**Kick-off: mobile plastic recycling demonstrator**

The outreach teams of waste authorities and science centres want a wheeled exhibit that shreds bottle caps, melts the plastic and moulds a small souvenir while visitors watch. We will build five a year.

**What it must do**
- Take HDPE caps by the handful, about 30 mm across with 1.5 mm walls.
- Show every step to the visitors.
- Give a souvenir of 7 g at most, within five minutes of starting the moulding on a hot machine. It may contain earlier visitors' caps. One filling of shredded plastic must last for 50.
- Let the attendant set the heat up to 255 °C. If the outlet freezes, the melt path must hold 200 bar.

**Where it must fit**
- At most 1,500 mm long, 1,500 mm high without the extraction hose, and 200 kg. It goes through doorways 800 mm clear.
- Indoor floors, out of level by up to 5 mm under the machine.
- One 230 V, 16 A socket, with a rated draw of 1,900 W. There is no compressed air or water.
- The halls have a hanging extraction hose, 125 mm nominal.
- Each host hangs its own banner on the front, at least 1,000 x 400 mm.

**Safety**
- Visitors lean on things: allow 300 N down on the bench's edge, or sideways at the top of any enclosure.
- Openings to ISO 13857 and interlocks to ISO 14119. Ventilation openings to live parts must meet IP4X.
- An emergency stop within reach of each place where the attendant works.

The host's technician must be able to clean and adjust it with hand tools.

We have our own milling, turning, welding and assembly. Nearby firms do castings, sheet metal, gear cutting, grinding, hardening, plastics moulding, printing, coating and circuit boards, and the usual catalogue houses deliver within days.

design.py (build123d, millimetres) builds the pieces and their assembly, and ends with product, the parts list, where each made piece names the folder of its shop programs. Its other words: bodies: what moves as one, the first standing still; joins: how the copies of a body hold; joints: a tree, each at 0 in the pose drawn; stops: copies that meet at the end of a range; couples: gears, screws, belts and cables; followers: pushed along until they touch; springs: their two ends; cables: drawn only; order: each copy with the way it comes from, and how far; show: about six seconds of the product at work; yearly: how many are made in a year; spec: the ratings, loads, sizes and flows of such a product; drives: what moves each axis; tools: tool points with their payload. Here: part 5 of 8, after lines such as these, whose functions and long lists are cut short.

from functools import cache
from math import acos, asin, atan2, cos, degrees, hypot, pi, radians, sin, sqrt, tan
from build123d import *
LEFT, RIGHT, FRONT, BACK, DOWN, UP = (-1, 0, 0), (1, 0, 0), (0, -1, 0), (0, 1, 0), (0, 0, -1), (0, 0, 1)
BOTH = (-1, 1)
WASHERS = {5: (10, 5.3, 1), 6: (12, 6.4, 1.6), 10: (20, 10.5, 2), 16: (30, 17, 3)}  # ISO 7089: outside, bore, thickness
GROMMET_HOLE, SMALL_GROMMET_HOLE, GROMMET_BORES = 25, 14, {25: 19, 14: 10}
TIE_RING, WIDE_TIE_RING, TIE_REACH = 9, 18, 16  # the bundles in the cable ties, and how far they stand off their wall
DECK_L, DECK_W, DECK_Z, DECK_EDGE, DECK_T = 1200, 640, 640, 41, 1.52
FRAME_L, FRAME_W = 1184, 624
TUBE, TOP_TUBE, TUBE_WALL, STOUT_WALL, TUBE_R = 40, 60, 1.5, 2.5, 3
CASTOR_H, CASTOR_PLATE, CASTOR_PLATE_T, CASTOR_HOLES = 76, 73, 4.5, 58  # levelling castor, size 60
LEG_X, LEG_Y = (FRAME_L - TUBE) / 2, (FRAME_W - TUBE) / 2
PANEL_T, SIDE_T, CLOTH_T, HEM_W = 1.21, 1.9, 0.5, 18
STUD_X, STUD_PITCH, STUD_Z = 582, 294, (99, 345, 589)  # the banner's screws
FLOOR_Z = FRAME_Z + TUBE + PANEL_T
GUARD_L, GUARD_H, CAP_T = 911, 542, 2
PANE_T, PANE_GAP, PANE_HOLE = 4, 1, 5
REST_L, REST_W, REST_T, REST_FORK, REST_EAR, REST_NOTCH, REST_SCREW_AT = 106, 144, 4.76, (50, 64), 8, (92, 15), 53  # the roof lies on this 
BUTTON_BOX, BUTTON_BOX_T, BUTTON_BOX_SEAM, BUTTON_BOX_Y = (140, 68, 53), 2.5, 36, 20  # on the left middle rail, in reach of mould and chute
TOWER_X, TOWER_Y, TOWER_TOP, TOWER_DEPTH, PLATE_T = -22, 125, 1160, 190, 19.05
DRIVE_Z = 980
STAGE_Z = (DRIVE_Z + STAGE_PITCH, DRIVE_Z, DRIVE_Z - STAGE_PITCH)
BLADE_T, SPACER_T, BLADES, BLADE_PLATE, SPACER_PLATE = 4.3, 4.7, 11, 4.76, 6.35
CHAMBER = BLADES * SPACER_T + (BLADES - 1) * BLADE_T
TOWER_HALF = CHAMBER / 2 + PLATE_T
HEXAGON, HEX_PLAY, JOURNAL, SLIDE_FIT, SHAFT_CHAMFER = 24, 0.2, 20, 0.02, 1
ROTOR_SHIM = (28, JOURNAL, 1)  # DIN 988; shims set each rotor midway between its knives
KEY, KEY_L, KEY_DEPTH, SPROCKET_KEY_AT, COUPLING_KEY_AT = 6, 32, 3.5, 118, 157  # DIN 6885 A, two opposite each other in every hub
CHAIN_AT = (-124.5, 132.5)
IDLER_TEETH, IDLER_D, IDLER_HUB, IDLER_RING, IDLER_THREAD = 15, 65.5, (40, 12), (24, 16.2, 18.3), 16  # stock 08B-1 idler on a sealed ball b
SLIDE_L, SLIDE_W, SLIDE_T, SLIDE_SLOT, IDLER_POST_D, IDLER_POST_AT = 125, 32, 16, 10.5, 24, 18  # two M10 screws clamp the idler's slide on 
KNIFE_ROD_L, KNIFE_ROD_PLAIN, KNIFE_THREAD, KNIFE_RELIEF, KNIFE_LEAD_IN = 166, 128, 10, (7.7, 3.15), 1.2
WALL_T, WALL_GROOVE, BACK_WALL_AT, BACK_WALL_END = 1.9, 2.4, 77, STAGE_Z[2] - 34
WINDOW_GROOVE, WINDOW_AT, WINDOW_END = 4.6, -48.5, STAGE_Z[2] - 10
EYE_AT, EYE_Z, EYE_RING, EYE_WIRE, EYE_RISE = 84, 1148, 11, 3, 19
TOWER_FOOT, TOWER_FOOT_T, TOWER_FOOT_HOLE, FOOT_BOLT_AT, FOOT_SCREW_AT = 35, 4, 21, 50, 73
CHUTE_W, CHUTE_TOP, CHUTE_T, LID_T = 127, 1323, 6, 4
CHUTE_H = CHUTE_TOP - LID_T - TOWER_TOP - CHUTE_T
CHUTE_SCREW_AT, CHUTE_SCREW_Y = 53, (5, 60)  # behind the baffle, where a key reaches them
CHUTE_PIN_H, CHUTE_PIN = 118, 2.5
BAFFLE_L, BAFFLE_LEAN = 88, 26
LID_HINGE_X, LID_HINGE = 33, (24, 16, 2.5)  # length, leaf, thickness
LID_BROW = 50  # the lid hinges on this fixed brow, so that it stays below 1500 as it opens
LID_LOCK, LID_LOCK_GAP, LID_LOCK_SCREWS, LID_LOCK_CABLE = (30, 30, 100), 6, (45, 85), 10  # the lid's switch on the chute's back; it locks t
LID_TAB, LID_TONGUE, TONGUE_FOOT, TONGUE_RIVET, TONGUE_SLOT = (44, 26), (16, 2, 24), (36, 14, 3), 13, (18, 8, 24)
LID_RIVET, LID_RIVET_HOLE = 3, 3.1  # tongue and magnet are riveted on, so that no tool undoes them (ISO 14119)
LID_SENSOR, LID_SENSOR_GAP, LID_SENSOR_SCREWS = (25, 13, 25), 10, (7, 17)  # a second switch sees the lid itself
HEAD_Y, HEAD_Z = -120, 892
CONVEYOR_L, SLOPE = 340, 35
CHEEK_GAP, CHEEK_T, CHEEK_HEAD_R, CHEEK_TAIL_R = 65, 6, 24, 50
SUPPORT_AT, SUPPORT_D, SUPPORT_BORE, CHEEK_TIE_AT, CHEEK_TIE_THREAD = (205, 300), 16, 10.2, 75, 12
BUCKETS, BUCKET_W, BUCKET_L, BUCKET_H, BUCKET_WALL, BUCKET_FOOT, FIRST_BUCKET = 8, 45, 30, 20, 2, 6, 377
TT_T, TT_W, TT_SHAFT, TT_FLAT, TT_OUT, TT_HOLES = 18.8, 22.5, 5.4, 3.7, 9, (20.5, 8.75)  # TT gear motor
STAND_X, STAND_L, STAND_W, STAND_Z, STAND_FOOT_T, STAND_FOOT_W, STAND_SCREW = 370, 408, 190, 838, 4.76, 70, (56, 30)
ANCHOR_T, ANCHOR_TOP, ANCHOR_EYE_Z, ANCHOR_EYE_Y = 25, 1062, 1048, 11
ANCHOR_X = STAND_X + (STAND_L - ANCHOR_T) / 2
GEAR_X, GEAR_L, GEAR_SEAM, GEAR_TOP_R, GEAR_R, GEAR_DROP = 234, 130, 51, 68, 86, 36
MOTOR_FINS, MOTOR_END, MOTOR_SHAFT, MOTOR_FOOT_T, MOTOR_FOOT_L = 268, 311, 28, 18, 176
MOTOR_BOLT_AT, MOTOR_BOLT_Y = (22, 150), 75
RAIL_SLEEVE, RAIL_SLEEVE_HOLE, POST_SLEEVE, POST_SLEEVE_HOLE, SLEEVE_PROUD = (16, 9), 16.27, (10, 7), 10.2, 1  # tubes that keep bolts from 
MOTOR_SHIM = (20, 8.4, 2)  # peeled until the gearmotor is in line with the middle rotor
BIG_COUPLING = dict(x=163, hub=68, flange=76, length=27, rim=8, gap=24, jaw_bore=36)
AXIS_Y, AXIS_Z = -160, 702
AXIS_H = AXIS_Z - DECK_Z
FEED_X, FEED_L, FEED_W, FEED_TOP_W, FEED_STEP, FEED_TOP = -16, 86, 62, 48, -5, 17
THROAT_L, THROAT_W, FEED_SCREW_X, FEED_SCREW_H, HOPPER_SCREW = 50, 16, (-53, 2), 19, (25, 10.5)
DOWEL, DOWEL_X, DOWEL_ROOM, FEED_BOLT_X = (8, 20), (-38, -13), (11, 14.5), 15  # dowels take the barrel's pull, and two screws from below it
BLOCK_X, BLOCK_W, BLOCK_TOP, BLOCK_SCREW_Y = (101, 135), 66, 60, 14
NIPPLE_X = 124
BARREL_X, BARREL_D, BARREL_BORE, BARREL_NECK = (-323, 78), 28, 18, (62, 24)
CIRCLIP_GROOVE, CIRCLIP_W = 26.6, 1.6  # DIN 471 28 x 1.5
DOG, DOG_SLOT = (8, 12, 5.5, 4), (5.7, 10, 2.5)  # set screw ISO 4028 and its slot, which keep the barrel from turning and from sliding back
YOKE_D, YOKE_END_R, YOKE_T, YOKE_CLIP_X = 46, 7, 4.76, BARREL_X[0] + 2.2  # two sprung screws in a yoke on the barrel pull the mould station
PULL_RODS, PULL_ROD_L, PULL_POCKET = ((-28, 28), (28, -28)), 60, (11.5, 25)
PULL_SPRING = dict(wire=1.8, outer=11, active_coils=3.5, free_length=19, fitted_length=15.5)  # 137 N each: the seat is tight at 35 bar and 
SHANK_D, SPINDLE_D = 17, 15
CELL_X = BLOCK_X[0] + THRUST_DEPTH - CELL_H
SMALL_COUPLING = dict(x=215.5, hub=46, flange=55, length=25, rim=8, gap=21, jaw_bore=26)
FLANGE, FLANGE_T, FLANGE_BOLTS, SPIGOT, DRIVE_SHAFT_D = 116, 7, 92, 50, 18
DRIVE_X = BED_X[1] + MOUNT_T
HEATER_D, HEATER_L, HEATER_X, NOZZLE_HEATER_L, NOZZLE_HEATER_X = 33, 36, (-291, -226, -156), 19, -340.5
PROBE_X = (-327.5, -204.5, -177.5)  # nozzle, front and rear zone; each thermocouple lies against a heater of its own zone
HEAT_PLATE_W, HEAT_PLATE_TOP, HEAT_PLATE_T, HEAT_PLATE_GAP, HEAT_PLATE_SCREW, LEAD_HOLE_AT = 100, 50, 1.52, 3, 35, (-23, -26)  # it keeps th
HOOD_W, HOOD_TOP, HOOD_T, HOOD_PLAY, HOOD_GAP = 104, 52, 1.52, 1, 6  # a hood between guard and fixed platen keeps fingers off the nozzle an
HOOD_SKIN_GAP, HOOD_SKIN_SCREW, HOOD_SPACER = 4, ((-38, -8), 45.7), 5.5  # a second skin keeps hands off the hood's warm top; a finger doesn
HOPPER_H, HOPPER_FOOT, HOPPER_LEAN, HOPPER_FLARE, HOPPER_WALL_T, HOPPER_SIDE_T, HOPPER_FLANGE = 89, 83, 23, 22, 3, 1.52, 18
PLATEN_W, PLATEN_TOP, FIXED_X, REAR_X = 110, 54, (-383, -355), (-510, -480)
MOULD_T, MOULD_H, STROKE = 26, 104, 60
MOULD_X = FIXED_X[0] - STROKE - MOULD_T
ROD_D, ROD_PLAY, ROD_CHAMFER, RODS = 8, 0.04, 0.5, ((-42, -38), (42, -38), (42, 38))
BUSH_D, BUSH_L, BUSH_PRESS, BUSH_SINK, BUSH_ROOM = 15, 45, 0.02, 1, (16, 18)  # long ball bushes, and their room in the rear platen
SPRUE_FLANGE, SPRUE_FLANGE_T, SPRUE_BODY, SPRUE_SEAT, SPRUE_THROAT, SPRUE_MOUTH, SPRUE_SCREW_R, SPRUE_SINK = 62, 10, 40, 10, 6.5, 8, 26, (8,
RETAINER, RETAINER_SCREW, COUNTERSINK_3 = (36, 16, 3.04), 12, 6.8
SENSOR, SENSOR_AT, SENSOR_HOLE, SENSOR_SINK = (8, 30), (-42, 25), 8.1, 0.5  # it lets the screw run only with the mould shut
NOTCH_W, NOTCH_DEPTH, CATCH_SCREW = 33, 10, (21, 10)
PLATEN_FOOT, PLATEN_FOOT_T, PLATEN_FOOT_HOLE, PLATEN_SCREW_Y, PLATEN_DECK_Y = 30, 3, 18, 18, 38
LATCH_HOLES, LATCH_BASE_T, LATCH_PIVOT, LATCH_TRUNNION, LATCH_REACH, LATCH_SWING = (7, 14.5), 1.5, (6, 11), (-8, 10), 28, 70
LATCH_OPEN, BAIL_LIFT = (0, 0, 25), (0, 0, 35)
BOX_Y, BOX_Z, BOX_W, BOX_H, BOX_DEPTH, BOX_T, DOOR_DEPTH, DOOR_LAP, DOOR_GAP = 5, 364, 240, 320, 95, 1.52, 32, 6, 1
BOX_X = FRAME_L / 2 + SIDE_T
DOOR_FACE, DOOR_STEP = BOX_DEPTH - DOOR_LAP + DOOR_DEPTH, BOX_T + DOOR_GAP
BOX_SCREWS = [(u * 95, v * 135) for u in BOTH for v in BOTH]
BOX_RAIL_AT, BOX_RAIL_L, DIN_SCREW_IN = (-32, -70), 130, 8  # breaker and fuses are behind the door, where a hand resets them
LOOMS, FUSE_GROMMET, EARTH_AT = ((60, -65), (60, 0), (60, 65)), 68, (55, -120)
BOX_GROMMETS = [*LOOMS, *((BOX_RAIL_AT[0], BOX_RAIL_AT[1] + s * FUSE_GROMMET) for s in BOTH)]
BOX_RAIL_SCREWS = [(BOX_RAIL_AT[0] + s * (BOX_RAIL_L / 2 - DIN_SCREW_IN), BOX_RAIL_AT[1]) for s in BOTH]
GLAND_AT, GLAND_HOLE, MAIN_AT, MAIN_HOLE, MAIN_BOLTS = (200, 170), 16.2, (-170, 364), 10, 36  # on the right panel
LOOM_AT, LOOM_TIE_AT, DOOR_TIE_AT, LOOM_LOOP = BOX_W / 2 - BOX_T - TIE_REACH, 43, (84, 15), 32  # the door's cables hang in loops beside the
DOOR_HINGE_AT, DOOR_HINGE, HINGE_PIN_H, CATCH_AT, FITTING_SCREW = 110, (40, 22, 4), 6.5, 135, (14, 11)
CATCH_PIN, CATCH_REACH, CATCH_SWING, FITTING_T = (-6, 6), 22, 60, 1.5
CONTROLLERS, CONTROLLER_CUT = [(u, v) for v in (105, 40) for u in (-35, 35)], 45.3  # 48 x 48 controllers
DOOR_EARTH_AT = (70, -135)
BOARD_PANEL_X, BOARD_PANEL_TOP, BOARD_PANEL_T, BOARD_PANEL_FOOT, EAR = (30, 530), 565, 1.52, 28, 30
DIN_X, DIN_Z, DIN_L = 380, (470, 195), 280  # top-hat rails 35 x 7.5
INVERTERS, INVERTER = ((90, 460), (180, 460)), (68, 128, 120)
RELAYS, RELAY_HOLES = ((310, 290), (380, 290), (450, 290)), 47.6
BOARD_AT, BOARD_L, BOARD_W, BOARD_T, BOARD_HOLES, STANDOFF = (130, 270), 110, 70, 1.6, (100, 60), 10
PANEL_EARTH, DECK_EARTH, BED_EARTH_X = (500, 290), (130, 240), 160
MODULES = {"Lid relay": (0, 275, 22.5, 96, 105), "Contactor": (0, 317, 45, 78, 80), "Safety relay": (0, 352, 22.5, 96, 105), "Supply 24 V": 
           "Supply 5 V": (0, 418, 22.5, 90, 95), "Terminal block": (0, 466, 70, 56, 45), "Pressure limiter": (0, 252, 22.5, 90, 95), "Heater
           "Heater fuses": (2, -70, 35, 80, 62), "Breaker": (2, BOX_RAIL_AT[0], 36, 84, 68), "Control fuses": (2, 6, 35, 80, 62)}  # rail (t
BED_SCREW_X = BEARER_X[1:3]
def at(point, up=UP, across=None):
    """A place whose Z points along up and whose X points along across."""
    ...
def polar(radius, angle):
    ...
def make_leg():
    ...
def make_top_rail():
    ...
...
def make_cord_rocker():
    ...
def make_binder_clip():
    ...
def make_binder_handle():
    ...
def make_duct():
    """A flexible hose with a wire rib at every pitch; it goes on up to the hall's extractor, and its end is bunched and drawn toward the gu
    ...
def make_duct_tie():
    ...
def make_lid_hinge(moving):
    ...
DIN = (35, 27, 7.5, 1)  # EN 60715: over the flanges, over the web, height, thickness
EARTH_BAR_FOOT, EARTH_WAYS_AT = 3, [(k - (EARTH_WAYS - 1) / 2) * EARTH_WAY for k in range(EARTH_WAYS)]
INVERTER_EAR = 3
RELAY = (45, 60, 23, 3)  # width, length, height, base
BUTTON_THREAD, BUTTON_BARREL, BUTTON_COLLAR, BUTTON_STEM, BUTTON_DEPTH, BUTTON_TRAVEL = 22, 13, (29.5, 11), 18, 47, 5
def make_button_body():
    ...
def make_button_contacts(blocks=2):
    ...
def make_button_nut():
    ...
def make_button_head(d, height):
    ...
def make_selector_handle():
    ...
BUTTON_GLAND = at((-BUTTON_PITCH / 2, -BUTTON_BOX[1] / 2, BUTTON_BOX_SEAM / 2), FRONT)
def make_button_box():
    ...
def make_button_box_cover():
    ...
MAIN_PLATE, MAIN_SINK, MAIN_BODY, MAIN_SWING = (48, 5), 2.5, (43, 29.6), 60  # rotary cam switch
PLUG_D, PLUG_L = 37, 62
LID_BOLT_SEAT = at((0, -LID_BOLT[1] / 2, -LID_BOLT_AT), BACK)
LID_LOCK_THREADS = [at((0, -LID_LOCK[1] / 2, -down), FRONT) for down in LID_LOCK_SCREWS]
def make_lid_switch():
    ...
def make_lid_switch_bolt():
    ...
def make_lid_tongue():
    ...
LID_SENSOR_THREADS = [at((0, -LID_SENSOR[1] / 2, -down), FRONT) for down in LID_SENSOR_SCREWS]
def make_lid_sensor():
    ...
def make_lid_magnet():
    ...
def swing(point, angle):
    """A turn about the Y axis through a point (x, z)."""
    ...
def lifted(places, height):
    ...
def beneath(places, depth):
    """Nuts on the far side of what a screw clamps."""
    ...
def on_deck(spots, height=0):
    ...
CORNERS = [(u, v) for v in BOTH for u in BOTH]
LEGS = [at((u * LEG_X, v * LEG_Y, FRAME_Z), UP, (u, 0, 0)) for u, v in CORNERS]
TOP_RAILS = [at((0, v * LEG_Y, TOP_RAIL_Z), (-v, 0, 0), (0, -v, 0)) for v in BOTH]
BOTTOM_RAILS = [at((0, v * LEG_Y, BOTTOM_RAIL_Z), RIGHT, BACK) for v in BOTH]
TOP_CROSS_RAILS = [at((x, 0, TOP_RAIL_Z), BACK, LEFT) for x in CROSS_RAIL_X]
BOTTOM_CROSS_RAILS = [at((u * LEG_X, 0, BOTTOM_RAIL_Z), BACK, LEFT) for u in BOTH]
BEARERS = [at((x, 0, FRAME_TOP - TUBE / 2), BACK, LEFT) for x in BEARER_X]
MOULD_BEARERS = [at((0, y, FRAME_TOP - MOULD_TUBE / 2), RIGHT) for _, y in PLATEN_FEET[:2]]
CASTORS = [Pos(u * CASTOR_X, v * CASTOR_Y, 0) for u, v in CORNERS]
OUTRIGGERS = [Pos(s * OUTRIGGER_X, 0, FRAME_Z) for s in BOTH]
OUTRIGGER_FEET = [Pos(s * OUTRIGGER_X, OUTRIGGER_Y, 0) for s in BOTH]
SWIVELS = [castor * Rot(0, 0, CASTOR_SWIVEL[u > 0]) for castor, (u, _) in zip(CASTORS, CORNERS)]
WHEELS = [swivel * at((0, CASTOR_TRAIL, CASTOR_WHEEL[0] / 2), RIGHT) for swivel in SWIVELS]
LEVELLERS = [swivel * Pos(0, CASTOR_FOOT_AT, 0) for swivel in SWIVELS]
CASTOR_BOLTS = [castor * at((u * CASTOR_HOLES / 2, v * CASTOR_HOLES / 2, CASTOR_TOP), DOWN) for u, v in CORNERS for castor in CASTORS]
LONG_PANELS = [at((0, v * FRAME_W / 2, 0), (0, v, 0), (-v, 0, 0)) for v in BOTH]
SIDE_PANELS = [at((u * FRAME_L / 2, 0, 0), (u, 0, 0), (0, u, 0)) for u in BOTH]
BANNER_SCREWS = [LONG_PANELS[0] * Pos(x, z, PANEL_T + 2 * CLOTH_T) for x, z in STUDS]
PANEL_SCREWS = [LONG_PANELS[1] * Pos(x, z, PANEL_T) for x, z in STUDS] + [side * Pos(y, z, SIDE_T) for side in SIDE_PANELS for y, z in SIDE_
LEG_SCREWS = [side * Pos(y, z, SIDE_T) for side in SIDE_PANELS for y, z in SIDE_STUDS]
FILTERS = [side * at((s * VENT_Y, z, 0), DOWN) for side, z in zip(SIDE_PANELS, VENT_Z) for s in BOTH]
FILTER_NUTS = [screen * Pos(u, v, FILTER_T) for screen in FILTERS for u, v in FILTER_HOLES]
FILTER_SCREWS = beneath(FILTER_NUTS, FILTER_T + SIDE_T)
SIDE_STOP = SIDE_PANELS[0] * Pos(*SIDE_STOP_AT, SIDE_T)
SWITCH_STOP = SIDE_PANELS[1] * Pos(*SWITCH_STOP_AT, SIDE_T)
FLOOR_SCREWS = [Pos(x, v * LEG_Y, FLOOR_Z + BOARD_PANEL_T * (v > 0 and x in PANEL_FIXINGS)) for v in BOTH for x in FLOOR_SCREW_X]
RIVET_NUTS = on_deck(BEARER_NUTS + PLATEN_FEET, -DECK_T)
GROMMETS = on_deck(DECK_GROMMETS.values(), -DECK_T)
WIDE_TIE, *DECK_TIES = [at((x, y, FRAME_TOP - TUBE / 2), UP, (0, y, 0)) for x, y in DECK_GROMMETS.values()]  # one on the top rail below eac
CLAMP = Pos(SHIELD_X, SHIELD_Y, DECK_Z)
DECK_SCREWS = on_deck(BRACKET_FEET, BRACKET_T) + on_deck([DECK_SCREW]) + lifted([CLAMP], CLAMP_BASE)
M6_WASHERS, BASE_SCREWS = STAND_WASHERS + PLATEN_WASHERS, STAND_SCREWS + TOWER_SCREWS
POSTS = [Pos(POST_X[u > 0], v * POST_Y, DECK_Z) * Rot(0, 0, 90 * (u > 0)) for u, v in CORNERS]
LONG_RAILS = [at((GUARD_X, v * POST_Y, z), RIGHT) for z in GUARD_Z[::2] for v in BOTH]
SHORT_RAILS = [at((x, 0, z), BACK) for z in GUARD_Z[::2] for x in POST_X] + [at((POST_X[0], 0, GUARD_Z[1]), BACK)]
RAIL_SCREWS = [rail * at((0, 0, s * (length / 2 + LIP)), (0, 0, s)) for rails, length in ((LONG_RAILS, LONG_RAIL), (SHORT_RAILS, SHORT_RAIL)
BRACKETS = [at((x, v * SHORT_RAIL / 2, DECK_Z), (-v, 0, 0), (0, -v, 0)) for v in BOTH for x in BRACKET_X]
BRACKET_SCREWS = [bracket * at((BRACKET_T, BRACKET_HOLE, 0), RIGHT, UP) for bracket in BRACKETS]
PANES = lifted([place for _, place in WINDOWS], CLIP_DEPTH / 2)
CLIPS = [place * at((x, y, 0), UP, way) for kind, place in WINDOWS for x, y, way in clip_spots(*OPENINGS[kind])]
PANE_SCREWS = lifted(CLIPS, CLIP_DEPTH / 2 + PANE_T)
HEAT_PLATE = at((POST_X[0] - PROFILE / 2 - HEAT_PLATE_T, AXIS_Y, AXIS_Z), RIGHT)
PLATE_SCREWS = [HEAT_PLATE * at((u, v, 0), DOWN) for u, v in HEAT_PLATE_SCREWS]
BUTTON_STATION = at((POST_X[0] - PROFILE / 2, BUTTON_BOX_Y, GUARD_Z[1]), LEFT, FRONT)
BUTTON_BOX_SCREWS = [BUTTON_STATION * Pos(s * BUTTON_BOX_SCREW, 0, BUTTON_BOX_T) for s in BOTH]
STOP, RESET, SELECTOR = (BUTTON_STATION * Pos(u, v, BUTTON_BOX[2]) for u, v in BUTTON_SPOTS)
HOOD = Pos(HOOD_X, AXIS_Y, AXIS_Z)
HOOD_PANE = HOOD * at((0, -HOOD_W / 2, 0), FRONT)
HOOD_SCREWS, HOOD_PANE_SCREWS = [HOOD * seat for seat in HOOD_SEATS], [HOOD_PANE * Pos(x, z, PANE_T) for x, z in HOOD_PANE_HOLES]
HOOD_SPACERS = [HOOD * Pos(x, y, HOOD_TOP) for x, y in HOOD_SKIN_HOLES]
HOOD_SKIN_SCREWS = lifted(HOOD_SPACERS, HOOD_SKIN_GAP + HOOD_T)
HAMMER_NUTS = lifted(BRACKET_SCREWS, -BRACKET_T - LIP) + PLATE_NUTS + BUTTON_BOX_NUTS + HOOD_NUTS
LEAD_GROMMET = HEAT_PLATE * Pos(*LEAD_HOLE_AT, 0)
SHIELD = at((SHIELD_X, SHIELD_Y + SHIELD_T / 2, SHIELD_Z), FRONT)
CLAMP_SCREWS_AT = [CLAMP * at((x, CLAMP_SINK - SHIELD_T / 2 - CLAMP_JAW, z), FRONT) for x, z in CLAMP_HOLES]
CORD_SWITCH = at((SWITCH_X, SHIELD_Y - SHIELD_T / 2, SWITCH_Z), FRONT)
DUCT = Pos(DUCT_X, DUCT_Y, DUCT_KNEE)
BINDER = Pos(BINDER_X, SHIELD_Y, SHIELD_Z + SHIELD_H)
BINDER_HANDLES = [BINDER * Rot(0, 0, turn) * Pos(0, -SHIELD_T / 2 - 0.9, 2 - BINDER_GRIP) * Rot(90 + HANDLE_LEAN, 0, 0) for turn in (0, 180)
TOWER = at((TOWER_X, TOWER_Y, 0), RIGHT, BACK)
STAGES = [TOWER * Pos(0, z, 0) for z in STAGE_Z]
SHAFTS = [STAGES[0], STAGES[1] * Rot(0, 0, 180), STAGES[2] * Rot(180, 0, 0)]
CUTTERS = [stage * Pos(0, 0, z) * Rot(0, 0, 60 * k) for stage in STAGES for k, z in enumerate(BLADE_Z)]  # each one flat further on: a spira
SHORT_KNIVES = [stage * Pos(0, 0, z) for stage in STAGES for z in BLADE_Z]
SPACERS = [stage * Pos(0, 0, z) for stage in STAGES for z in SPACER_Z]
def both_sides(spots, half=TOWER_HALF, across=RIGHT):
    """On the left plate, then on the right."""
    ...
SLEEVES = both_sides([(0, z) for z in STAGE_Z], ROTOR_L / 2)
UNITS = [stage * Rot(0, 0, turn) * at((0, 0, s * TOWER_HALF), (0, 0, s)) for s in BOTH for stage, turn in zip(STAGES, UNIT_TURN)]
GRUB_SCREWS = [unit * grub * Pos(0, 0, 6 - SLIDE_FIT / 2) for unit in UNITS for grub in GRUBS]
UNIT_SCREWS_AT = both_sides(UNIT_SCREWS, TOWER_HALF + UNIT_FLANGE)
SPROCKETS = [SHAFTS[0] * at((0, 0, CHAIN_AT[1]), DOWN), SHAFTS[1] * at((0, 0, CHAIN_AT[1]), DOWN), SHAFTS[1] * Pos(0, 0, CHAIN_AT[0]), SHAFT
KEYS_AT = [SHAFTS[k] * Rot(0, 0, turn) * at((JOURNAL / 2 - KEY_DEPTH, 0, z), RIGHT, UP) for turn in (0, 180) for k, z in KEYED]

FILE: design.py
CHAINS = [at((TOWER_X + CHAIN_AT[s > 0], TOWER_Y, STAGE_Z[s < 0]), (s, 0, 0), DOWN) for s in (1, -1)]  # in cutting, the right one is slack at the front and the left one at the back
IDLER_PIN = min((pin - IDLER_AT for pin in chain_pins()), key=lambda pin: pin.Y)
IDLERS = [chain * Location(IDLER_AT, degrees(atan2(IDLER_PIN.Y, IDLER_PIN.X))) for chain in CHAINS]
IDLER_BOLTS = lifted(IDLERS, IDLER_RING[2] / 2)
IDLER_SLIDES = [chain * at((IDLER_AT.X, 0, -SLIDE_DROP), UP, FRONT) for chain in CHAINS]
SLIDE_WASHERS = [bar * Pos(s * IDLER_POST_AT, 0, 0) for bar in IDLER_SLIDES for s in BOTH]
SLIDE_SCREWS, IDLER_POSTS = lifted(SLIDE_WASHERS, WASHERS[10][2]), beneath(SLIDE_WASHERS, SLIDE_T)
TIE_BARS, CROSS_BARS_AT, NIP_BARS_AT, KNIFE_RODS = ([TOWER * Pos(x, y, 0) for x, y in spots] for spots in (TIES + SIEVE_BARS, CROSS_BARS, NIP_BARS, KNIFE_BOLTS))
TOWER_BOLTS, CONVEYOR_BOLTS, SIEVE_BOLTS = both_sides(TIES[:-len(SUPPORT_AT)] + CROSS_BARS), both_sides(TIES[-len(SUPPORT_AT):]), both_sides(SIEVE_BARS)
SHARED_BOLT, REST_BOLT = (TOWER * Pos(x, y, TOWER_HALF + REST_T) for x, y in REST_BOLTS)
TOWER_BOLTS[-len(CROSS_BARS)] = SHARED_BOLT
TIE_SCREWS = TOWER_BOLTS + CONVEYOR_BOLTS + SIEVE_BOLTS
KNIFE_WASHERS = both_sides(KNIFE_BOLTS)
KNIFE_NUTS = lifted(KNIFE_WASHERS, WASHERS[KNIFE_THREAD][2])
M10_WASHERS = KNIFE_WASHERS + SLIDE_WASHERS
TOWER_ANGLES = [at((TOWER_X + s * TOWER_HALF, TOWER_Y, DECK_Z), (0, -s, 0), (s, 0, 0)) for s in BOTH]
ANGLE_BOLTS = both_sides(FOOT_BOLTS, TOWER_HALF + TOWER_FOOT_T)
EYE_BOLTS = both_sides(EYES, across=BACK)
WINDOW = at((TOWER_X, TOWER_Y + WINDOW_AT + PANE_T / 2, WINDOW_END), FRONT)
BACK_WALL = at((TOWER_X, TOWER_Y + BACK_WALL_AT + WALL_T / 2, BACK_WALL_END), FRONT)

# ---- Chute
CHUTE = Pos(TOWER_X, TOWER_Y, TOWER_TOP)
CHUTE_SIDES = [CHUTE * at((s * (CHUTE_W / 2 - CHUTE_T), 0, CHUTE_T), (s, 0, 0), (0, s, 0)) for s in BOTH]
CHUTE_ENDS = [CHUTE * at((0, s * (TOWER_DEPTH / 2 - CHUTE_T), CHUTE_T), (0, s, 0), (-s, 0, 0)) for s in BOTH]
CHUTE_SCREWS = [CHUTE * Pos(s * CHUTE_SCREW_AT, y, CHUTE_T) for s in BOTH for y in CHUTE_SCREW_Y]
CHUTE_PINS = [side * Pos(s * (TOWER_DEPTH - CHUTE_T) / 2, CHUTE_PIN_H, CHUTE_T) for side in CHUTE_SIDES for s in BOTH]
BAFFLE = CHUTE * Pos(0, CHUTE_T - TOWER_DEPTH / 2, CHUTE_T + CHUTE_H - 24) * Rot(-BAFFLE_LEAN, 0, 0)
LID = Pos(TOWER_X, TOWER_Y - TOWER_DEPTH / 2, CHUTE_TOP - LID_T)
LID_LEAVES = [LID * at((s * LID_HINGE_X, LID_BROW, LID_T), UP, BACK) for s in BOTH]  # the fixed leaves lie on the brow
TONGUE = LID * Pos(0, TONGUE_AT, 0)
LID_RIVETS_AT = [LID * Pos(x, y, LID_T) for x, y in LID_RIVETS]
LID_MAGNET = LID * Pos(*MAGNET_AT, 0)
LID_SENSOR_AT = LID_MAGNET * Pos(0, 0, -LID_SENSOR_GAP)
LID_SENSOR_SCREWS_AT = lifted([LID_SENSOR_AT * seat for seat in LID_SENSOR_THREADS], CHUTE_T)
LID_SWITCH = TONGUE * Pos(0, 0, -LID_LOCK_GAP)
LID_SWITCH_SCREWS = lifted([LID_SWITCH * seat for seat in LID_LOCK_THREADS], CHUTE_T)

# ---- Conveyor
CONVEYOR = at((TOWER_X, HEAD_Y, HEAD_Z), RIGHT, (0, *polar(1, -SLOPE)))
PULLEYS = [CONVEYOR * Pos(u, 0, 0) for u in (0, CONVEYOR_L)]
CHEEKS = [CONVEYOR * at((0, 0, s * (CHEEK_GAP / 2 + CHEEK_T)), (0, 0, -s)) for s in BOTH]
PULLEY_BEARINGS = [pulley * Pos(0, 0, z) for z in (-PULLEY_END, CHEEK_GAP / 2) for pulley in PULLEYS]
INNER_SPACERS = [CONVEYOR * Pos(u, 0, -CHEEK_GAP / 2) for u in SUPPORT_AT]
OUTER_SPACERS = [CONVEYOR * Pos(u, 0, z) for z in (-CHAMBER / 2, CHEEK_GAP / 2 + CHEEK_T) for u in SUPPORT_AT]
CHEEK_SCREWS = [CONVEYOR * at((CHEEK_TIE_AT, 0, s * (CHEEK_GAP / 2 + CHEEK_T)), (0, 0, s)) for s in BOTH]
BUCKETS_AT = [CONVEYOR * bucket_place(k) for k in range(BUCKETS)]
TT = CONVEYOR * Pos(0, 0, CHEEK_GAP / 2 + CHEEK_T)
TT_SCREWS = [TT * at((TT_HOLES[0], s * TT_HOLES[1], -CHEEK_T), DOWN) for s in BOTH]

# ---- Upper drive and stays
STAND = Pos(STAND_X, TOWER_Y, 0)
STAND_LEGS = [STAND * Pos(u * (STAND_L - TUBE) / 2, v * (STAND_W - TUBE) / 2, DECK_Z + STAND_FOOT_T) * Rot(0, 0, -90 * v) for u, v in CORNERS]
STAND_RAILS = [STAND * at((0, v * (STAND_W - TUBE) / 2, STAND_Z - TUBE / 2), RIGHT, (0, v, 0)) for v in BOTH]
STAND_ENDS = [STAND * at((u * (STAND_L - TUBE) / 2, 0, STAND_Z - TUBE / 2), BACK, (u, 0, 0)) for u in BOTH]
STAND_PLATES = [STAND * at((u * STAND_L / 2, 0, DECK_Z), UP, (-u, 0, 0)) for u in BOTH]
GEARMOTOR = at((GEAR_X, TOWER_Y, DRIVE_Z), RIGHT, BACK)
MOTOR_FEET = [Pos(GEAR_X + x, TOWER_Y + v * MOTOR_BOLT_Y, STAND_Z) for v in BOTH for x in MOTOR_BOLT_AT]
UPPER_NUTS, LOWER_NUTS = lifted(MOTOR_FEET, MOTOR_SHIM[2] + MOTOR_FOOT_T), beneath(MOTOR_FEET, TUBE + SLEEVE_PROUD)
MOTOR_STUDS = lifted(UPPER_NUTS, 1.5 * 8)
M8_NUTS = LOWER_NUTS + UPPER_NUTS
BIG = at((BIG_COUPLING["x"], TOWER_Y, DRIVE_Z), RIGHT, FRONT)
SMALL = at((SMALL_COUPLING["x"], AXIS_Y, AXIS_Z), RIGHT, FRONT)
DRIVEN, DRIVING = Rot(180, 0, 0), Rot(0, 0, -180 / JAWS)  # the two hubs of a coupling


def hub_screws(middle, size, bores, length):
    return [middle * hub * at((KEYS[bore][1] + length, 0, hub_screw(size)), RIGHT) for hub, bore in zip((DRIVEN, DRIVING), bores)]


LONG_SET_SCREWS = [sprocket * at((KEY_TOP + 16, 0, SPROCKET_SCREW_AT), RIGHT) for sprocket in SPROCKETS] + hub_screws(BIG, BIG_COUPLING, (JOURNAL, MOTOR_SHAFT), 16)
ANCHOR_EYES = [at((ANCHOR_FACE, TOWER_Y + v * ANCHOR_EYE_Y, ANCHOR_EYE_Z), LEFT, UP) for v in BOTH]


def stay(side):
    """The front (-1) or the rear (1) stay; its hooks are open toward the other one."""
    along, start = Vector(STAY.X, side * STAY.Y, STAY.Z).normalized(), Vector(TOWER_EYE.X, TOWER_Y + side * EYE_AT, EYE_Z) + PULL
    return at(start - along * EYE_RING, (Vector(UP) - along * along.Z) * side, along)


STAYS = [stay(side) for side in BOTH]
SPARE_HOOK = at((EYE_BOLTS[0] * Pos(-IN_EYE, 0, EYE_RISE)).position, LEFT, DOWN)  # it hangs in the front left eye
HOOKS = [place * Pos(s, 0, 0) for s in HOOKS_AT for place in STAYS] + [SPARE_HOOK]

# ---- Extruder
BLOCKS = Pos(0, AXIS_Y, AXIS_Z)


def on_axis(x, way=RIGHT, across=BACK):
    return at((x, AXIS_Y, AXIS_Z), way, across)


SCREW = on_axis(0, RIGHT, FRONT)
DRIVE = on_axis(DRIVE_X)
BED_SCREWS = [BLOCKS * Pos(x, 0, BED_TOP - BED_SINK[1]) for x in BED_SCREW_X]
BLOCK_SCREWS = [BLOCKS * at((x, y, BLOCK_SINK[1] - AXIS_H), DOWN) for x, y in BLOCK_BOLTS]
DOWELS = [BLOCKS * Pos(x, 0, BED_TOP - DOWEL[1] / 2) for x in DOWEL_X]
FEED_SCREWS = [BLOCKS * at((x, s * FEED_W / 2, FEED_SCREW_H - AXIS_H), (0, s, 0)) for s in BOTH for x in FEED_SCREW_X]
MOUNT_SCREWS_AT = [DRIVE * Pos(y, z, 0) for y, z in MOUNT_SCREWS]
FLANGE_SCREWS_AT = [DRIVE * Pos(y, z, FLANGE_T) for y, z in FLANGE_SCREWS]
GEAR_PLATES = [DRIVE * at((2 - FLANGE / 2, s * GEAR_PLATES_AT[1], GEAR_PLATES_AT[0]), LEFT, UP) for s in BOTH]
THRUST = on_axis(CELL_X, LEFT)
LOCK = on_axis(BLOCK_X[1], RIGHT, FRONT)
SHORT_SET_SCREWS = hub_screws(SMALL, SMALL_COUPLING, (SPINDLE_D, DRIVE_SHAFT_D), 10)
COLLAR_SCREW = LOCK * at((SPINDLE_R + 16, 0, LOCK_SCREW_AT), RIGHT)
DOG_SCREW = BLOCKS * at((FEED_X, (BARREL_D - SLIDE_FIT) / 2 - DOG_SLOT[2] + DOG[1], 0), BACK)
HEATERS, PROBES, NOZZLE_HEATER = [on_axis(x) for x in HEATER_X], [on_axis(x) for x in PROBE_X], on_axis(NOZZLE_HEATER_X)
BAND_SCREWS = [place * BAND_SCREW for place in (*HEATERS, *PROBES, NOZZLE_HEATER)]
HOPPER = BLOCKS * Pos(FEED_X, 0, FEED_TOP)
HOPPER_HALVES = [HOPPER * Rot(0, 0, turn) for turn in (0, 180)]
FUNNEL_SCREWS, HOPPER_BOLTS = ([HOPPER * bolt for bolt in corner_bolts(low)] for low in (True, False))
HOPPER_SCREWS = [BLOCKS * at((FEED_X + u * HOPPER_SCREW[0], v * (FEED_TOP_W / 2 + HOPPER_WALL_T), HOPPER_SCREW[1]), (0, v, 0)) for u, v in CORNERS]
TT_NUTS, HOPPER_NUTS = beneath(TT_SCREWS, CHEEK_T + TT_T), beneath(HOPPER_BOLTS, HOPPER_SIDE_T + HOPPER_WALL_T)

# ---- Mould station
REAR, MOULD, FIXED = on_axis(REAR_X[0]), on_axis(MOULD_X), on_axis(FIXED_X[0])
GUIDE_RODS = [REAR * Pos(x, y, 0) for x, y in RODS]
GUIDE_BUSHES = [MOULD * Pos(x, y, MOULD_T - BUSH_SINK - BUSH_L) for x, y in RODS]
ROD_SCREWS = [place * spot * Pos(0, 0, d / 2 + 8 - ROD_SCREW_DEPTH) for place, spots in ((REAR, REAR_SET_SCREWS), (FIXED, FIXED_SET_SCREWS))
              for spot, d in zip(spots, [ROD_D - ROD_PLAY] * len(RODS) + [SENSOR[0]])]
MOULD_SENSOR = FIXED * Pos(*SENSOR_AT, SENSOR_SINK)
MOULD_BACK = MOULD * at((0, 0, 0), DOWN)
RETAINER_SCREWS_AT = [MOULD_BACK * Pos(x, y, RETAINER[2]) for x, y in RETAINER_SCREWS]
PLATEN_ANGLES = [at((x, AXIS_Y, AXIS_Z + PLATEN_BOTTOM), (0, -s, 0), (s, 0, 0)) for s, x in zip(BOTH, (REAR_X[0], FIXED_X[1]))]
ANGLE_SCREWS = [angle * at((PLATEN_FOOT_T, PLATEN_FOOT_HOLE, s * PLATEN_SCREW_Y), RIGHT) for angle in PLATEN_ANGLES for s in BOTH]
YOKE_X = YOKE_CLIP_X + CIRCLIP_W
PULL_SPRINGS = [FIXED * at((x, y, PULL_POCKET[1]), DOWN) for x, y in PULL_RODS]
PULL_WASHERS = lifted(PULL_SPRINGS, PULL_SPRING["fitted_length"])
PULL_SCREWS = lifted(PULL_WASHERS, WASHERS[5][2])
SPRUE_SCREWS_AT = [FIXED * Pos(x, y, FIXED_T - SPRUE_SINK[1]) for x, y in SPRUE_SCREWS]
LATCHES = [MOULD * seat for seat in latch_seats(MOULD_T / 2)]
LEVERS = [latch * swing(LATCH_PIVOT, angle) for latch, angle in zip(LATCHES, LATCH_OPEN)]
BAILS = [lever * swing(LATCH_TRUNNION, -angle) for lever, angle in zip(LEVERS, BAIL_LIFT)]
LATCH_CATCHES = lifted([FIXED * seat for seat in latch_seats(0)], -NOTCH_DEPTH)
LATCH_SCREWS_AT = lifted([latch * spot for latch in LATCHES for spot in LATCH_SCREWS] + [catch * Pos(CATCH_SCREW[0], s * CATCH_SCREW[1], 0) for catch in LATCH_CATCHES for s in BOTH], LATCH_BASE_T)

# ---- Control box and electrical panel
BOX = at((BOX_X, BOX_Y, BOX_Z), RIGHT, BACK)
FACE = BOX * Pos(0, 0, DOOR_FACE)
DOOR_HINGES, DOOR_CATCHES = ([BOX * seat for seat in seats] for seats in (HINGE_SEATS, CATCH_SEATS))
BOX_FITTINGS, DOOR_FITTINGS = ([BOX * place for place in fitting_screws(side)] for side in BOTH)  # four holes for the hinges, then those for catches and hasp
HINGE_SCREWS, LEAF_SCREWS = lifted(BOX_FITTINGS[:4], DOOR_HINGE[2]), lifted(DOOR_FITTINGS[:4], DOOR_HINGE[2] - DOOR_STEP)
CATCH_SCREWS, KEEPER_SCREWS = lifted(BOX_FITTINGS[4:], FITTING_T), lifted(DOOR_FITTINGS[4:], FITTING_T)
FITTING_SCREWS = LEAF_SCREWS + KEEPER_SCREWS + CATCH_SCREWS
BOX_NUTS, DOOR_NUTS = beneath(BOX_FITTINGS, BOX_T), beneath(DOOR_FITTINGS, BOX_T)
M3_NUTS = TT_NUTS + HOPPER_NUTS + BOX_NUTS + DOOR_NUTS
CONTROLLERS_AT = [FACE * Pos(u, v, 0) for u, v in CONTROLLERS]
BOX_GROMMETS_AT = [BOX * Pos(u, v, -SIDE_T) for u, v in BOX_GROMMETS]
BOX_TIES = [BOX * Pos(LOOM_AT, v, LOOM_TIE_AT) for _, v in LOOMS]
DOOR_TIES = [FACE * at((DOOR_TIE_AT[0], v + DOOR_TIE_AT[1], -BOX_T - TIE_REACH), RIGHT, UP) for _, v in LOOMS]
CABLE_TIES = DECK_TIES + BOX_TIES + DOOR_TIES
MAIN, GLAND = (SIDE_PANELS[1] * Pos(y, z, SIDE_T) for y, z in (MAIN_AT, GLAND_AT))
GLANDS = [GLAND, BUTTON_STATION * BUTTON_GLAND]

GLAND_NUTS = beneath(GLANDS[:1], SIDE_T) + beneath(GLANDS[1:], BUTTON_BOX_T)
SWITCH_SCREWS = [MAIN * Pos(u, v, MAIN_PLATE[1] - MAIN_SINK) for u, v in MAIN_SCREWS]
PLUG = at((FRAME_L / 2 - 100, FRAME_W / 2 + 80, PLUG_D / 2), LEFT)
PANEL = at((0, LEG_Y - TUBE / 2, 0), FRONT)
PANEL_FACE = PANEL * Pos(0, 0, BOARD_PANEL_T)
DIN_RAILS = [PANEL_FACE * Pos(DIN_X, z, 0) for z in DIN_Z]
BOX_RAIL = BOX * Pos(*BOX_RAIL_AT, BOX_T)
RAIL_ZEROS = [*(PANEL_FACE * Pos(0, z, 0) for z in DIN_Z), BOX * Pos(0, BOX_RAIL_AT[1], BOX_T)]
MODULES_AT = {name: RAIL_ZEROS[rail] * Pos(x, 0, 0) for name, (rail, x, *_) in MODULES.items()}
INVERTERS_AT, RELAYS_AT = ([PANEL_FACE * Pos(x, z, 0) for x, z in spots] for spots in (INVERTERS, RELAYS))
BOARD = PANEL * Pos(*BOARD_AT, STANDOFF)
BOARD_SCREWS_AT = [BOARD * Pos(u, v, BOARD_T) for u, v in BOARD_SCREWS]
ELECTRIC_SCREWS = [PANEL_FACE * Pos(x, z, t) for spots, t in ((DIN_SCREWS, DIN[3]), (INVERTER_SCREWS, INVERTER_EAR), (RELAY_SCREWS, RELAY[3]), (EARTH_BAR_SCREWS, EARTH_BAR_FOOT),
                                                          ([(x, STUD_Z[2]) for x in PANEL_FIXINGS], 0)) for x, z in spots]
BOX_BOLTS, BOX_RAIL_BOLTS = [BOX * Pos(u, v, BOX_T) for u, v in BOX_SCREWS], [BOX * Pos(u, v, BOX_T + DIN[3]) for u, v in BOX_RAIL_SCREWS]
EARTH_STUDS = [PANEL * at((*PANEL_EARTH, 0), DOWN), BOX * at((*EARTH_AT, -SIDE_T), DOWN), FACE * Pos(*DOOR_EARTH_AT, 0), *on_deck([DECK_EARTH])]
LOCK_WASHERS = [beneath([stud], t)[0] for stud, t in zip(EARTH_STUDS, (BOARD_PANEL_T, BOX_T + SIDE_T, BOX_T, DECK_T))] + [BLOCKS * BED_EARTH]
EARTH_LUGS = lifted(LOCK_WASHERS, LOCK_WASHER[2])
*EARTH_NUTS, BED_EARTH_SCREW = lifted(EARTH_LUGS, LUG_T)
EARTH_SCREWS = EARTH_STUDS + [BED_EARTH_SCREW]
BOX_BOLT_NUTS = beneath(BOX_BOLTS, BOX_T + SIDE_T) + beneath(BOX_RAIL_BOLTS, DIN[3] + BOX_T + SIDE_T)
M4_NUTS = EARTH_NUTS + BOX_BOLT_NUTS + FILTER_NUTS
M4_SCREWS = BRACKET_SCREWS + HOPPER_SCREWS + BOX_BOLTS + BOX_RAIL_BOLTS
M4_LONG_SCREWS = CHUTE_SCREWS + CLAMP_SCREWS_AT + CHEEK_SCREWS
SHEET_SCREWS = PANEL_SCREWS + FLOOR_SCREWS + DECK_SCREWS + ELECTRIC_SCREWS


def copies(piece, places):
    return [place * piece for place in places]


if __name__ == "__main__":
    assembly = Compound(children=[
        *copies(make_leg(), LEGS),  # Leg
        *copies(make_top_rail(), TOP_RAILS),  # Top rail
        *copies(make_bottom_rail(), BOTTOM_RAILS),  # Bottom rail
        *copies(make_top_cross_rail(), TOP_CROSS_RAILS),  # Top cross rail
        *copies(make_bottom_cross_rail(), BOTTOM_CROSS_RAILS),  # Bottom cross rail
        *copies(make_bearer(), BEARERS),  # Bearer
        *copies(make_mould_bearer(), MOULD_BEARERS),  # Mould bearer
        *copies(make_outrigger(), OUTRIGGERS),  # Outrigger
        *copies(make_outrigger_foot(), OUTRIGGER_FEET),  # Outrigger foot
        *copies(make_rivet_nut(), RIVET_NUTS),  # Rivet nut
        *copies(make_castor_pad(), lifted(CASTORS, CASTOR_H)),  # Castor pad
        *copies(make_castor_plate(), CASTORS),  # Castor plate
        *copies(make_castor_body(), SWIVELS),  # Castor body
        *copies(make_castor_wheel(), WHEELS),  # Castor wheel
        *copies(make_castor_adjuster(), LEVELLERS),  # Castor adjuster
        *copies(make_castor_foot(), LEVELLERS),  # Castor foot
        *copies(make_hex_bolt(6, 12), CASTOR_BOLTS),  # Castor bolt
        at((0, 0, DECK_Z), DOWN) * make_deck(),  # Deck-1
        *copies(make_grommet(DECK_T), GROMMETS),  # Deck grommet
        Pos(0, 0, FLOOR_Z - PANEL_T) * make_floor(),  # Floor-1
        *copies(make_long_panel(), LONG_PANELS),  # Long panel
        SIDE_PANELS[0] * make_left_panel(),  # Left panel-1
        SIDE_PANELS[1] * make_right_panel(),  # Right panel-1
        *copies(make_vent_filter(), FILTERS),  # Vent filter
        *copies(make_button_screw(4, 12), FILTER_SCREWS),  # Filter screw
        LONG_PANELS[0] * Pos(0, 0, PANEL_T) * make_banner(),  # Banner-1
        LONG_PANELS[0] * Pos(0, 0, PANEL_T + CLOTH_T) * make_banner_hem(),  # Banner hem-1
        *copies(make_pan_screw(4.2, 13), BANNER_SCREWS),  # Banner screw
        *copies(make_pan_screw(4.2, 13), LEG_SCREWS),  # Side screw
        *copies(make_pan_screw(4.2, 13), SHEET_SCREWS),  # Sheet screw
        *copies(make_washer(*WASHERS[6]), M6_WASHERS),  # Washer M6
        *copies(make_cap_screw(6, 20), BASE_SCREWS),  # Base screw

        *copies(make_guard_post(), POSTS),  # Guard post
        *copies(make_post_cap(), lifted(POSTS, GUARD_H - CAP_T)),  # Post cap
        *copies(make_long_rail(), LONG_RAILS),  # Long rail
        *copies(make_short_rail(), SHORT_RAILS),  # Short rail
        *copies(make_button_screw(5, 16), RAIL_SCREWS),  # Rail screw
        *copies(make_guard_bracket(), BRACKETS),  # Guard bracket
        *copies(make_hammer_nut(), HAMMER_NUTS),  # Hammer nut
        *copies(make_pane_clip(), CLIPS),  # Pane clip
        *copies(make_button_screw(4, 12), PANE_SCREWS),  # Pane screw
        *copies(make_long_pane(), PANES[:2]),  # Long pane
        PANES[2] * make_end_pane(),  # End pane-1
        PANES[3] * make_lower_pane(),  # Lower pane-1
        PANES[4] * make_upper_pane(),  # Upper pane-1
        PANES[5] * make_roof_pane(),  # Roof pane-1
        HEAT_PLATE * make_heat_plate(),  # Heat plate-1
        *copies(make_button_screw(4, 8), PLATE_SCREWS),  # Plate screw
        LEAD_GROMMET * make_grommet(HEAT_PLATE_T, SMALL_GROMMET_HOLE),  # Lead grommet-1
        HOOD * make_nozzle_hood(),  # Nozzle hood-1
        *copies(make_button_screw(4, 8), HOOD_SCREWS),  # Hood screw
        HOOD_PANE * make_hood_pane(),  # Hood pane-1
        *copies(make_pan_screw(3, 8, 0), HOOD_PANE_SCREWS),  # Hood pane screw
        *copies(make_hood_spacer(), HOOD_SPACERS),  # Hood spacer
        HOOD * Pos(0, 0, HOOD_TOP + HOOD_SKIN_GAP) * make_hood_skin(),  # Hood skin-1
        *copies(make_pan_screw(3, 8, 0), HOOD_SKIN_SCREWS),  # Hood skin screw
        SHIELD * make_shield(),  # Shield-1
        CLAMP * make_glass_clamp(),  # Glass clamp-1
        CLAMP * make_glass_clamp_jaw(),  # Glass clamp jaw-1
        CORD_SWITCH * make_cord_switch(),  # Cord switch-1
        CORD_SWITCH * make_cord_rocker(),  # Cord switch rocker-1
        BINDER * make_binder_clip(),  # Binder clip-1
        *copies(make_binder_handle(), BINDER_HANDLES),  # Binder clip handle
        DUCT * make_duct(),  # Duct-1
        DUCT * make_duct_tie(),  # Duct tie-1
        BUTTON_STATION * make_button_box(),  # Button box-1
        BUTTON_STATION * make_button_box_cover(),  # Button box cover-1
        *copies(make_button_screw(4, 8), BUTTON_BOX_SCREWS),  # Button box screw
        *copies(make_button_body(), [STOP, SIDE_STOP, SWITCH_STOP]),  # Emergency stop
        *copies(make_button_head(40, 29), [STOP, SIDE_STOP, SWITCH_STOP]),  # Emergency stop head
        *copies(make_button_contacts(), [STOP, SIDE_STOP, SWITCH_STOP]),  # Emergency stop contacts
        RESET * make_button_body(),  # Reset button-1
        RESET * make_button_head(BUTTON_STEM, 6),  # Reset button head-1
        RESET * make_button_contacts(),  # Reset button contacts-1
        SELECTOR * make_button_body(),  # Shredder switch-1
        SELECTOR * make_selector_handle(),  # Shredder switch head-1
        SELECTOR * make_button_contacts(3),  # Shredder switch contacts-1
        *copies(make_button_nut(), beneath([STOP, RESET, SELECTOR], BUTTON_BOX_T) + beneath([SIDE_STOP, SWITCH_STOP], SIDE_T)),  # Button nut

        TOWER * Pos(0, 0, -CHAMBER / 2) * make_left_plate(),  # Left plate-1
        TOWER * Pos(0, 0, CHAMBER / 2) * make_right_plate(),  # Right plate-1
        *copies(make_tower_foot(), TOWER_ANGLES),  # Tower foot
        *copies(make_hex_bolt(8, 20), ANGLE_BOLTS),  # Tower foot bolt
        *copies(make_tie_bar(), TIE_BARS),  # Tie bar
        *copies(make_cross_bar(), CROSS_BARS_AT),  # Cross bar
        *copies(make_hex_bolt(6, 35), TIE_SCREWS),  # Tie bolt
        *copies(make_nip_bar(), NIP_BARS_AT),  # Nip bar
        Pos(TOWER_X + TOWER_HALF, TOWER_Y, ROOF_Z) * make_roof_rest(),  # Roof rest-1
        REST_BOLT * make_hex_bolt(6, 20),  # Roof rest bolt-1
        *copies(make_cutter_shaft(), SHAFTS[::2]),  # Cutter shaft
        SHAFTS[1] * make_drive_shaft(),  # Drive shaft-1
        *copies(make_coarse_cutter(), CUTTERS[:BLADES]),  # Coarse cutter
        *copies(make_fine_cutter(), CUTTERS[BLADES:]),  # Fine cutter
        *copies(make_cutter_spacer(), SPACERS),  # Cutter spacer
        *copies(make_rotor_sleeve(), SLEEVES),  # Rotor sleeve
        *copies(make_washer(*ROTOR_SHIM), lifted(SLEEVES, SLEEVE_L)),  # Rotor shim
        *copies(make_short_knife(), SHORT_KNIVES),  # Short knife
        *copies(make_long_knife(), SPACERS),  # Long knife
        *copies(make_knife_rod(), KNIFE_RODS),  # Knife rod
        *copies(make_washer(*WASHERS[10]), M10_WASHERS),  # Washer M10
        *copies(make_lock_nut(KNIFE_THREAD), KNIFE_NUTS),  # Nut M10
        *copies(make_lock_nut(8), M8_NUTS),  # Nut M8
        *copies(make_centring_ring(), UNITS),  # Centring ring
        *copies(make_unit_housing(), UNITS),  # Flange unit
        *copies(make_unit_ring(), UNITS),  # Flange unit ring
        *copies(make_set_screw(6, 6), GRUB_SCREWS),  # Grub screw
        *copies(make_cap_screw(10, 25), UNIT_SCREWS_AT),  # Flange unit screw
        *copies(make_key(KEY, KEY_L), KEYS_AT),  # Key
        *copies(make_sprocket(), SPROCKETS),  # Sprocket
        *copies(make_set_screw(6, 16), LONG_SET_SCREWS),  # Long set screw
        *copies(make_chain(), CHAINS),  # Chain
        *copies(make_right_idler_post(), IDLER_POSTS[:2]),  # Right idler post
        *copies(make_left_idler_post(), IDLER_POSTS[2:]),  # Left idler post
        *copies(make_idler_slide(), IDLER_SLIDES),  # Idler slide
        *copies(make_cap_screw(10, 70), SLIDE_SCREWS[:2]),  # Right slide screw
        *copies(make_cap_screw(10, 60), SLIDE_SCREWS[2:]),  # Left slide screw
        *copies(make_washer(*WASHERS[IDLER_THREAD]), lifted(IDLERS, -SLIDE_DROP)),  # Washer M16
        *copies(make_idler(), IDLERS),  # Idler
        *copies(make_idler_ring(), lifted(IDLERS, -IDLER_RING[2] / 2)),  # Idler ring
        *copies(make_hex_bolt(IDLER_THREAD, 40), IDLER_BOLTS),  # Idler bolt
        WINDOW * make_window(),  # Window-1
        BACK_WALL * make_back_wall(),  # Back wall-1
        STAGES[2] * make_sieve(),  # Sieve-1
        *copies(make_eye_bolt(13), EYE_BOLTS),  # Eye bolt

        CHUTE * make_chute_base(),  # Chute base-1
        *copies(make_chute_side(), CHUTE_SIDES),  # Chute side
        CHUTE_ENDS[0] * make_chute_end(),  # Chute end-1
        CHUTE_ENDS[1] * make_chute_back(),  # Chute back-1
        *copies(make_pan_screw(CHUTE_PIN, 12, 0), CHUTE_PINS),  # Chute screw
        BAFFLE * make_baffle(),  # Baffle-1
        LID * make_chute_brow(),  # Chute brow-1
        LID * make_lid(),  # Lid-1
        *copies(make_lid_hinge(False), LID_LEAVES),  # Lid hinge
        *copies(make_lid_hinge(True), LID_LEAVES),  # Lid hinge leaf
        LID_SWITCH * make_lid_switch(),  # Lid switch-1
        LID_SWITCH * LID_BOLT_SEAT * make_lid_switch_bolt(),  # Lid switch bolt-1
        *copies(make_button_screw(4, 16), LID_SWITCH_SCREWS),  # Lid switch screw
        TONGUE * make_lid_tongue(),  # Lid tongue-1
        LID_SENSOR_AT * make_lid_sensor(),  # Lid sensor-1
        *copies(make_pan_screw(3, 12, 0), LID_SENSOR_SCREWS_AT),  # Lid sensor screw
        LID_MAGNET * make_lid_magnet(),  # Lid magnet-1
        *copies(make_rivet(LID_RIVET, LID_T + TONGUE_FOOT[2]), LID_RIVETS_AT),  # Lid rivet

        *copies(make_cheek(), CHEEKS),  # Cheek
        *copies(make_pulley(), PULLEYS),  # Pulley
        *copies(make_outer_ring(6800), PULLEY_BEARINGS),  # Pulley bearing
        *copies(make_inner_ring(6800), PULLEY_BEARINGS),  # Pulley bearing ring

        *copies(make_inner_spacer(), INNER_SPACERS),  # Inner spacer
        *copies(make_outer_spacer(), OUTER_SPACERS),  # Outer spacer
        CONVEYOR * Pos(CHEEK_TIE_AT, 0, 0) * make_cheek_tie(),  # Cheek tie-1
        CONVEYOR * make_belt(),  # Belt-1
        *copies(make_bucket(), BUCKETS_AT),  # Bucket
        PULLEYS[1] * make_boot(),  # Boot-1
        CONVEYOR * Pos(0, 0, -CHEEK_GAP / 2) * make_left_skirt(),  # Left skirt-1
        CONVEYOR * Pos(0, 0, CHEEK_GAP / 2) * make_right_skirt(),  # Right skirt-1
        TT * make_tt_gearbox(),  # Conveyor gearbox-1
        TT * make_tt_motor(),  # Conveyor motor-1
        TT * make_tt_shaft(),  # Conveyor motor shaft-1
        *copies(make_pan_screw(3, 30, 0), TT_SCREWS),  # Conveyor motor screw
        *copies(make_lock_nut(3), M3_NUTS),  # Nut M3

        *copies(make_stand_foot(), STAND_PLATES),  # Stand foot
        *copies(make_stand_leg(), STAND_LEGS),  # Stand leg
        *copies(make_stand_rail(), STAND_RAILS),  # Stand rail
        *copies(make_stand_end(), STAND_ENDS),  # Stand end
        Pos(ANCHOR_X, TOWER_Y, STAND_Z) * make_anchor_post(),  # Anchor post-1
        *copies(make_rail_sleeve(), lifted(MOTOR_FEET, -TUBE - SLEEVE_PROUD)),  # Rail sleeve
        *copies(make_post_sleeve(), lifted(ANCHOR_EYES, -POST_SLEEVE_L)),  # Post sleeve
        GEARMOTOR * make_shredder_gearmotor(),  # Shredder gearmotor-1
        GEARMOTOR * at((-FOOT_HALF, *SIGHT_GLASS), LEFT) * make_sight_glass(),  # Sight glass-1
        GEARMOTOR * at((0, GEAR_TOP_R, BREATHER_Z), BACK) * make_breather(),  # Breather-1
        GEARMOTOR * at((-FOOT_HALF, *DRAIN), LEFT) * make_drain_plug(),  # Drain plug-1
        GEARMOTOR * Rot(0, 0, 180) * DRIVING * make_motor_shaft(MOTOR_SHAFT, GEAR_X - BIG_COUPLING["x"] - BIG_COUPLING["gap"] / 2),  # Shredder motor shaft-1
        *copies(make_washer(*MOTOR_SHIM), MOTOR_FEET),  # Motor shim
        *copies(make_stud(8, 85), MOTOR_STUDS),  # Motor stud
        BIG * DRIVEN * make_coupling_hub(BIG_COUPLING, JOURNAL, 2),  # Shredder hub-1
        BIG * DRIVING * make_coupling_hub(BIG_COUPLING, MOTOR_SHAFT),  # Shredder motor hub-1
        BIG * make_spider(BIG_COUPLING),  # Shredder spider-1
        *copies(make_eye_bolt(36), ANCHOR_EYES),  # Anchor eye
        *copies(make_lock_nut(6), beneath(ANCHOR_EYES, POST_SLEEVE_L)),  # Nut M6
        *copies(make_hook(), HOOKS),  # Stay hook
        *copies(make_rope(), STAYS),  # Stay rope
        *copies(make_turnbuckle(), STAYS),  # Turnbuckle

        BLOCKS * make_bed(),  # Bed-1
        *copies(make_cap_screw(6, 40), BED_SCREWS),  # Bed screw
        BLOCKS * make_bearing_block(),  # Bearing block-1
        *copies(make_cap_screw(8, 30), BLOCK_SCREWS),  # Block screw
        BLOCKS * at((NIPPLE_X, -BLOCK_W / 2, 0), FRONT) * make_grease_nipple(),  # Grease nipple-1
        BLOCKS * make_feed_block(),  # Feed block-1
        *copies(make_cap_screw(6, 20), FEED_SCREWS),  # Feed block screw
        *copies(make_dowel(), DOWELS),  # Dowel
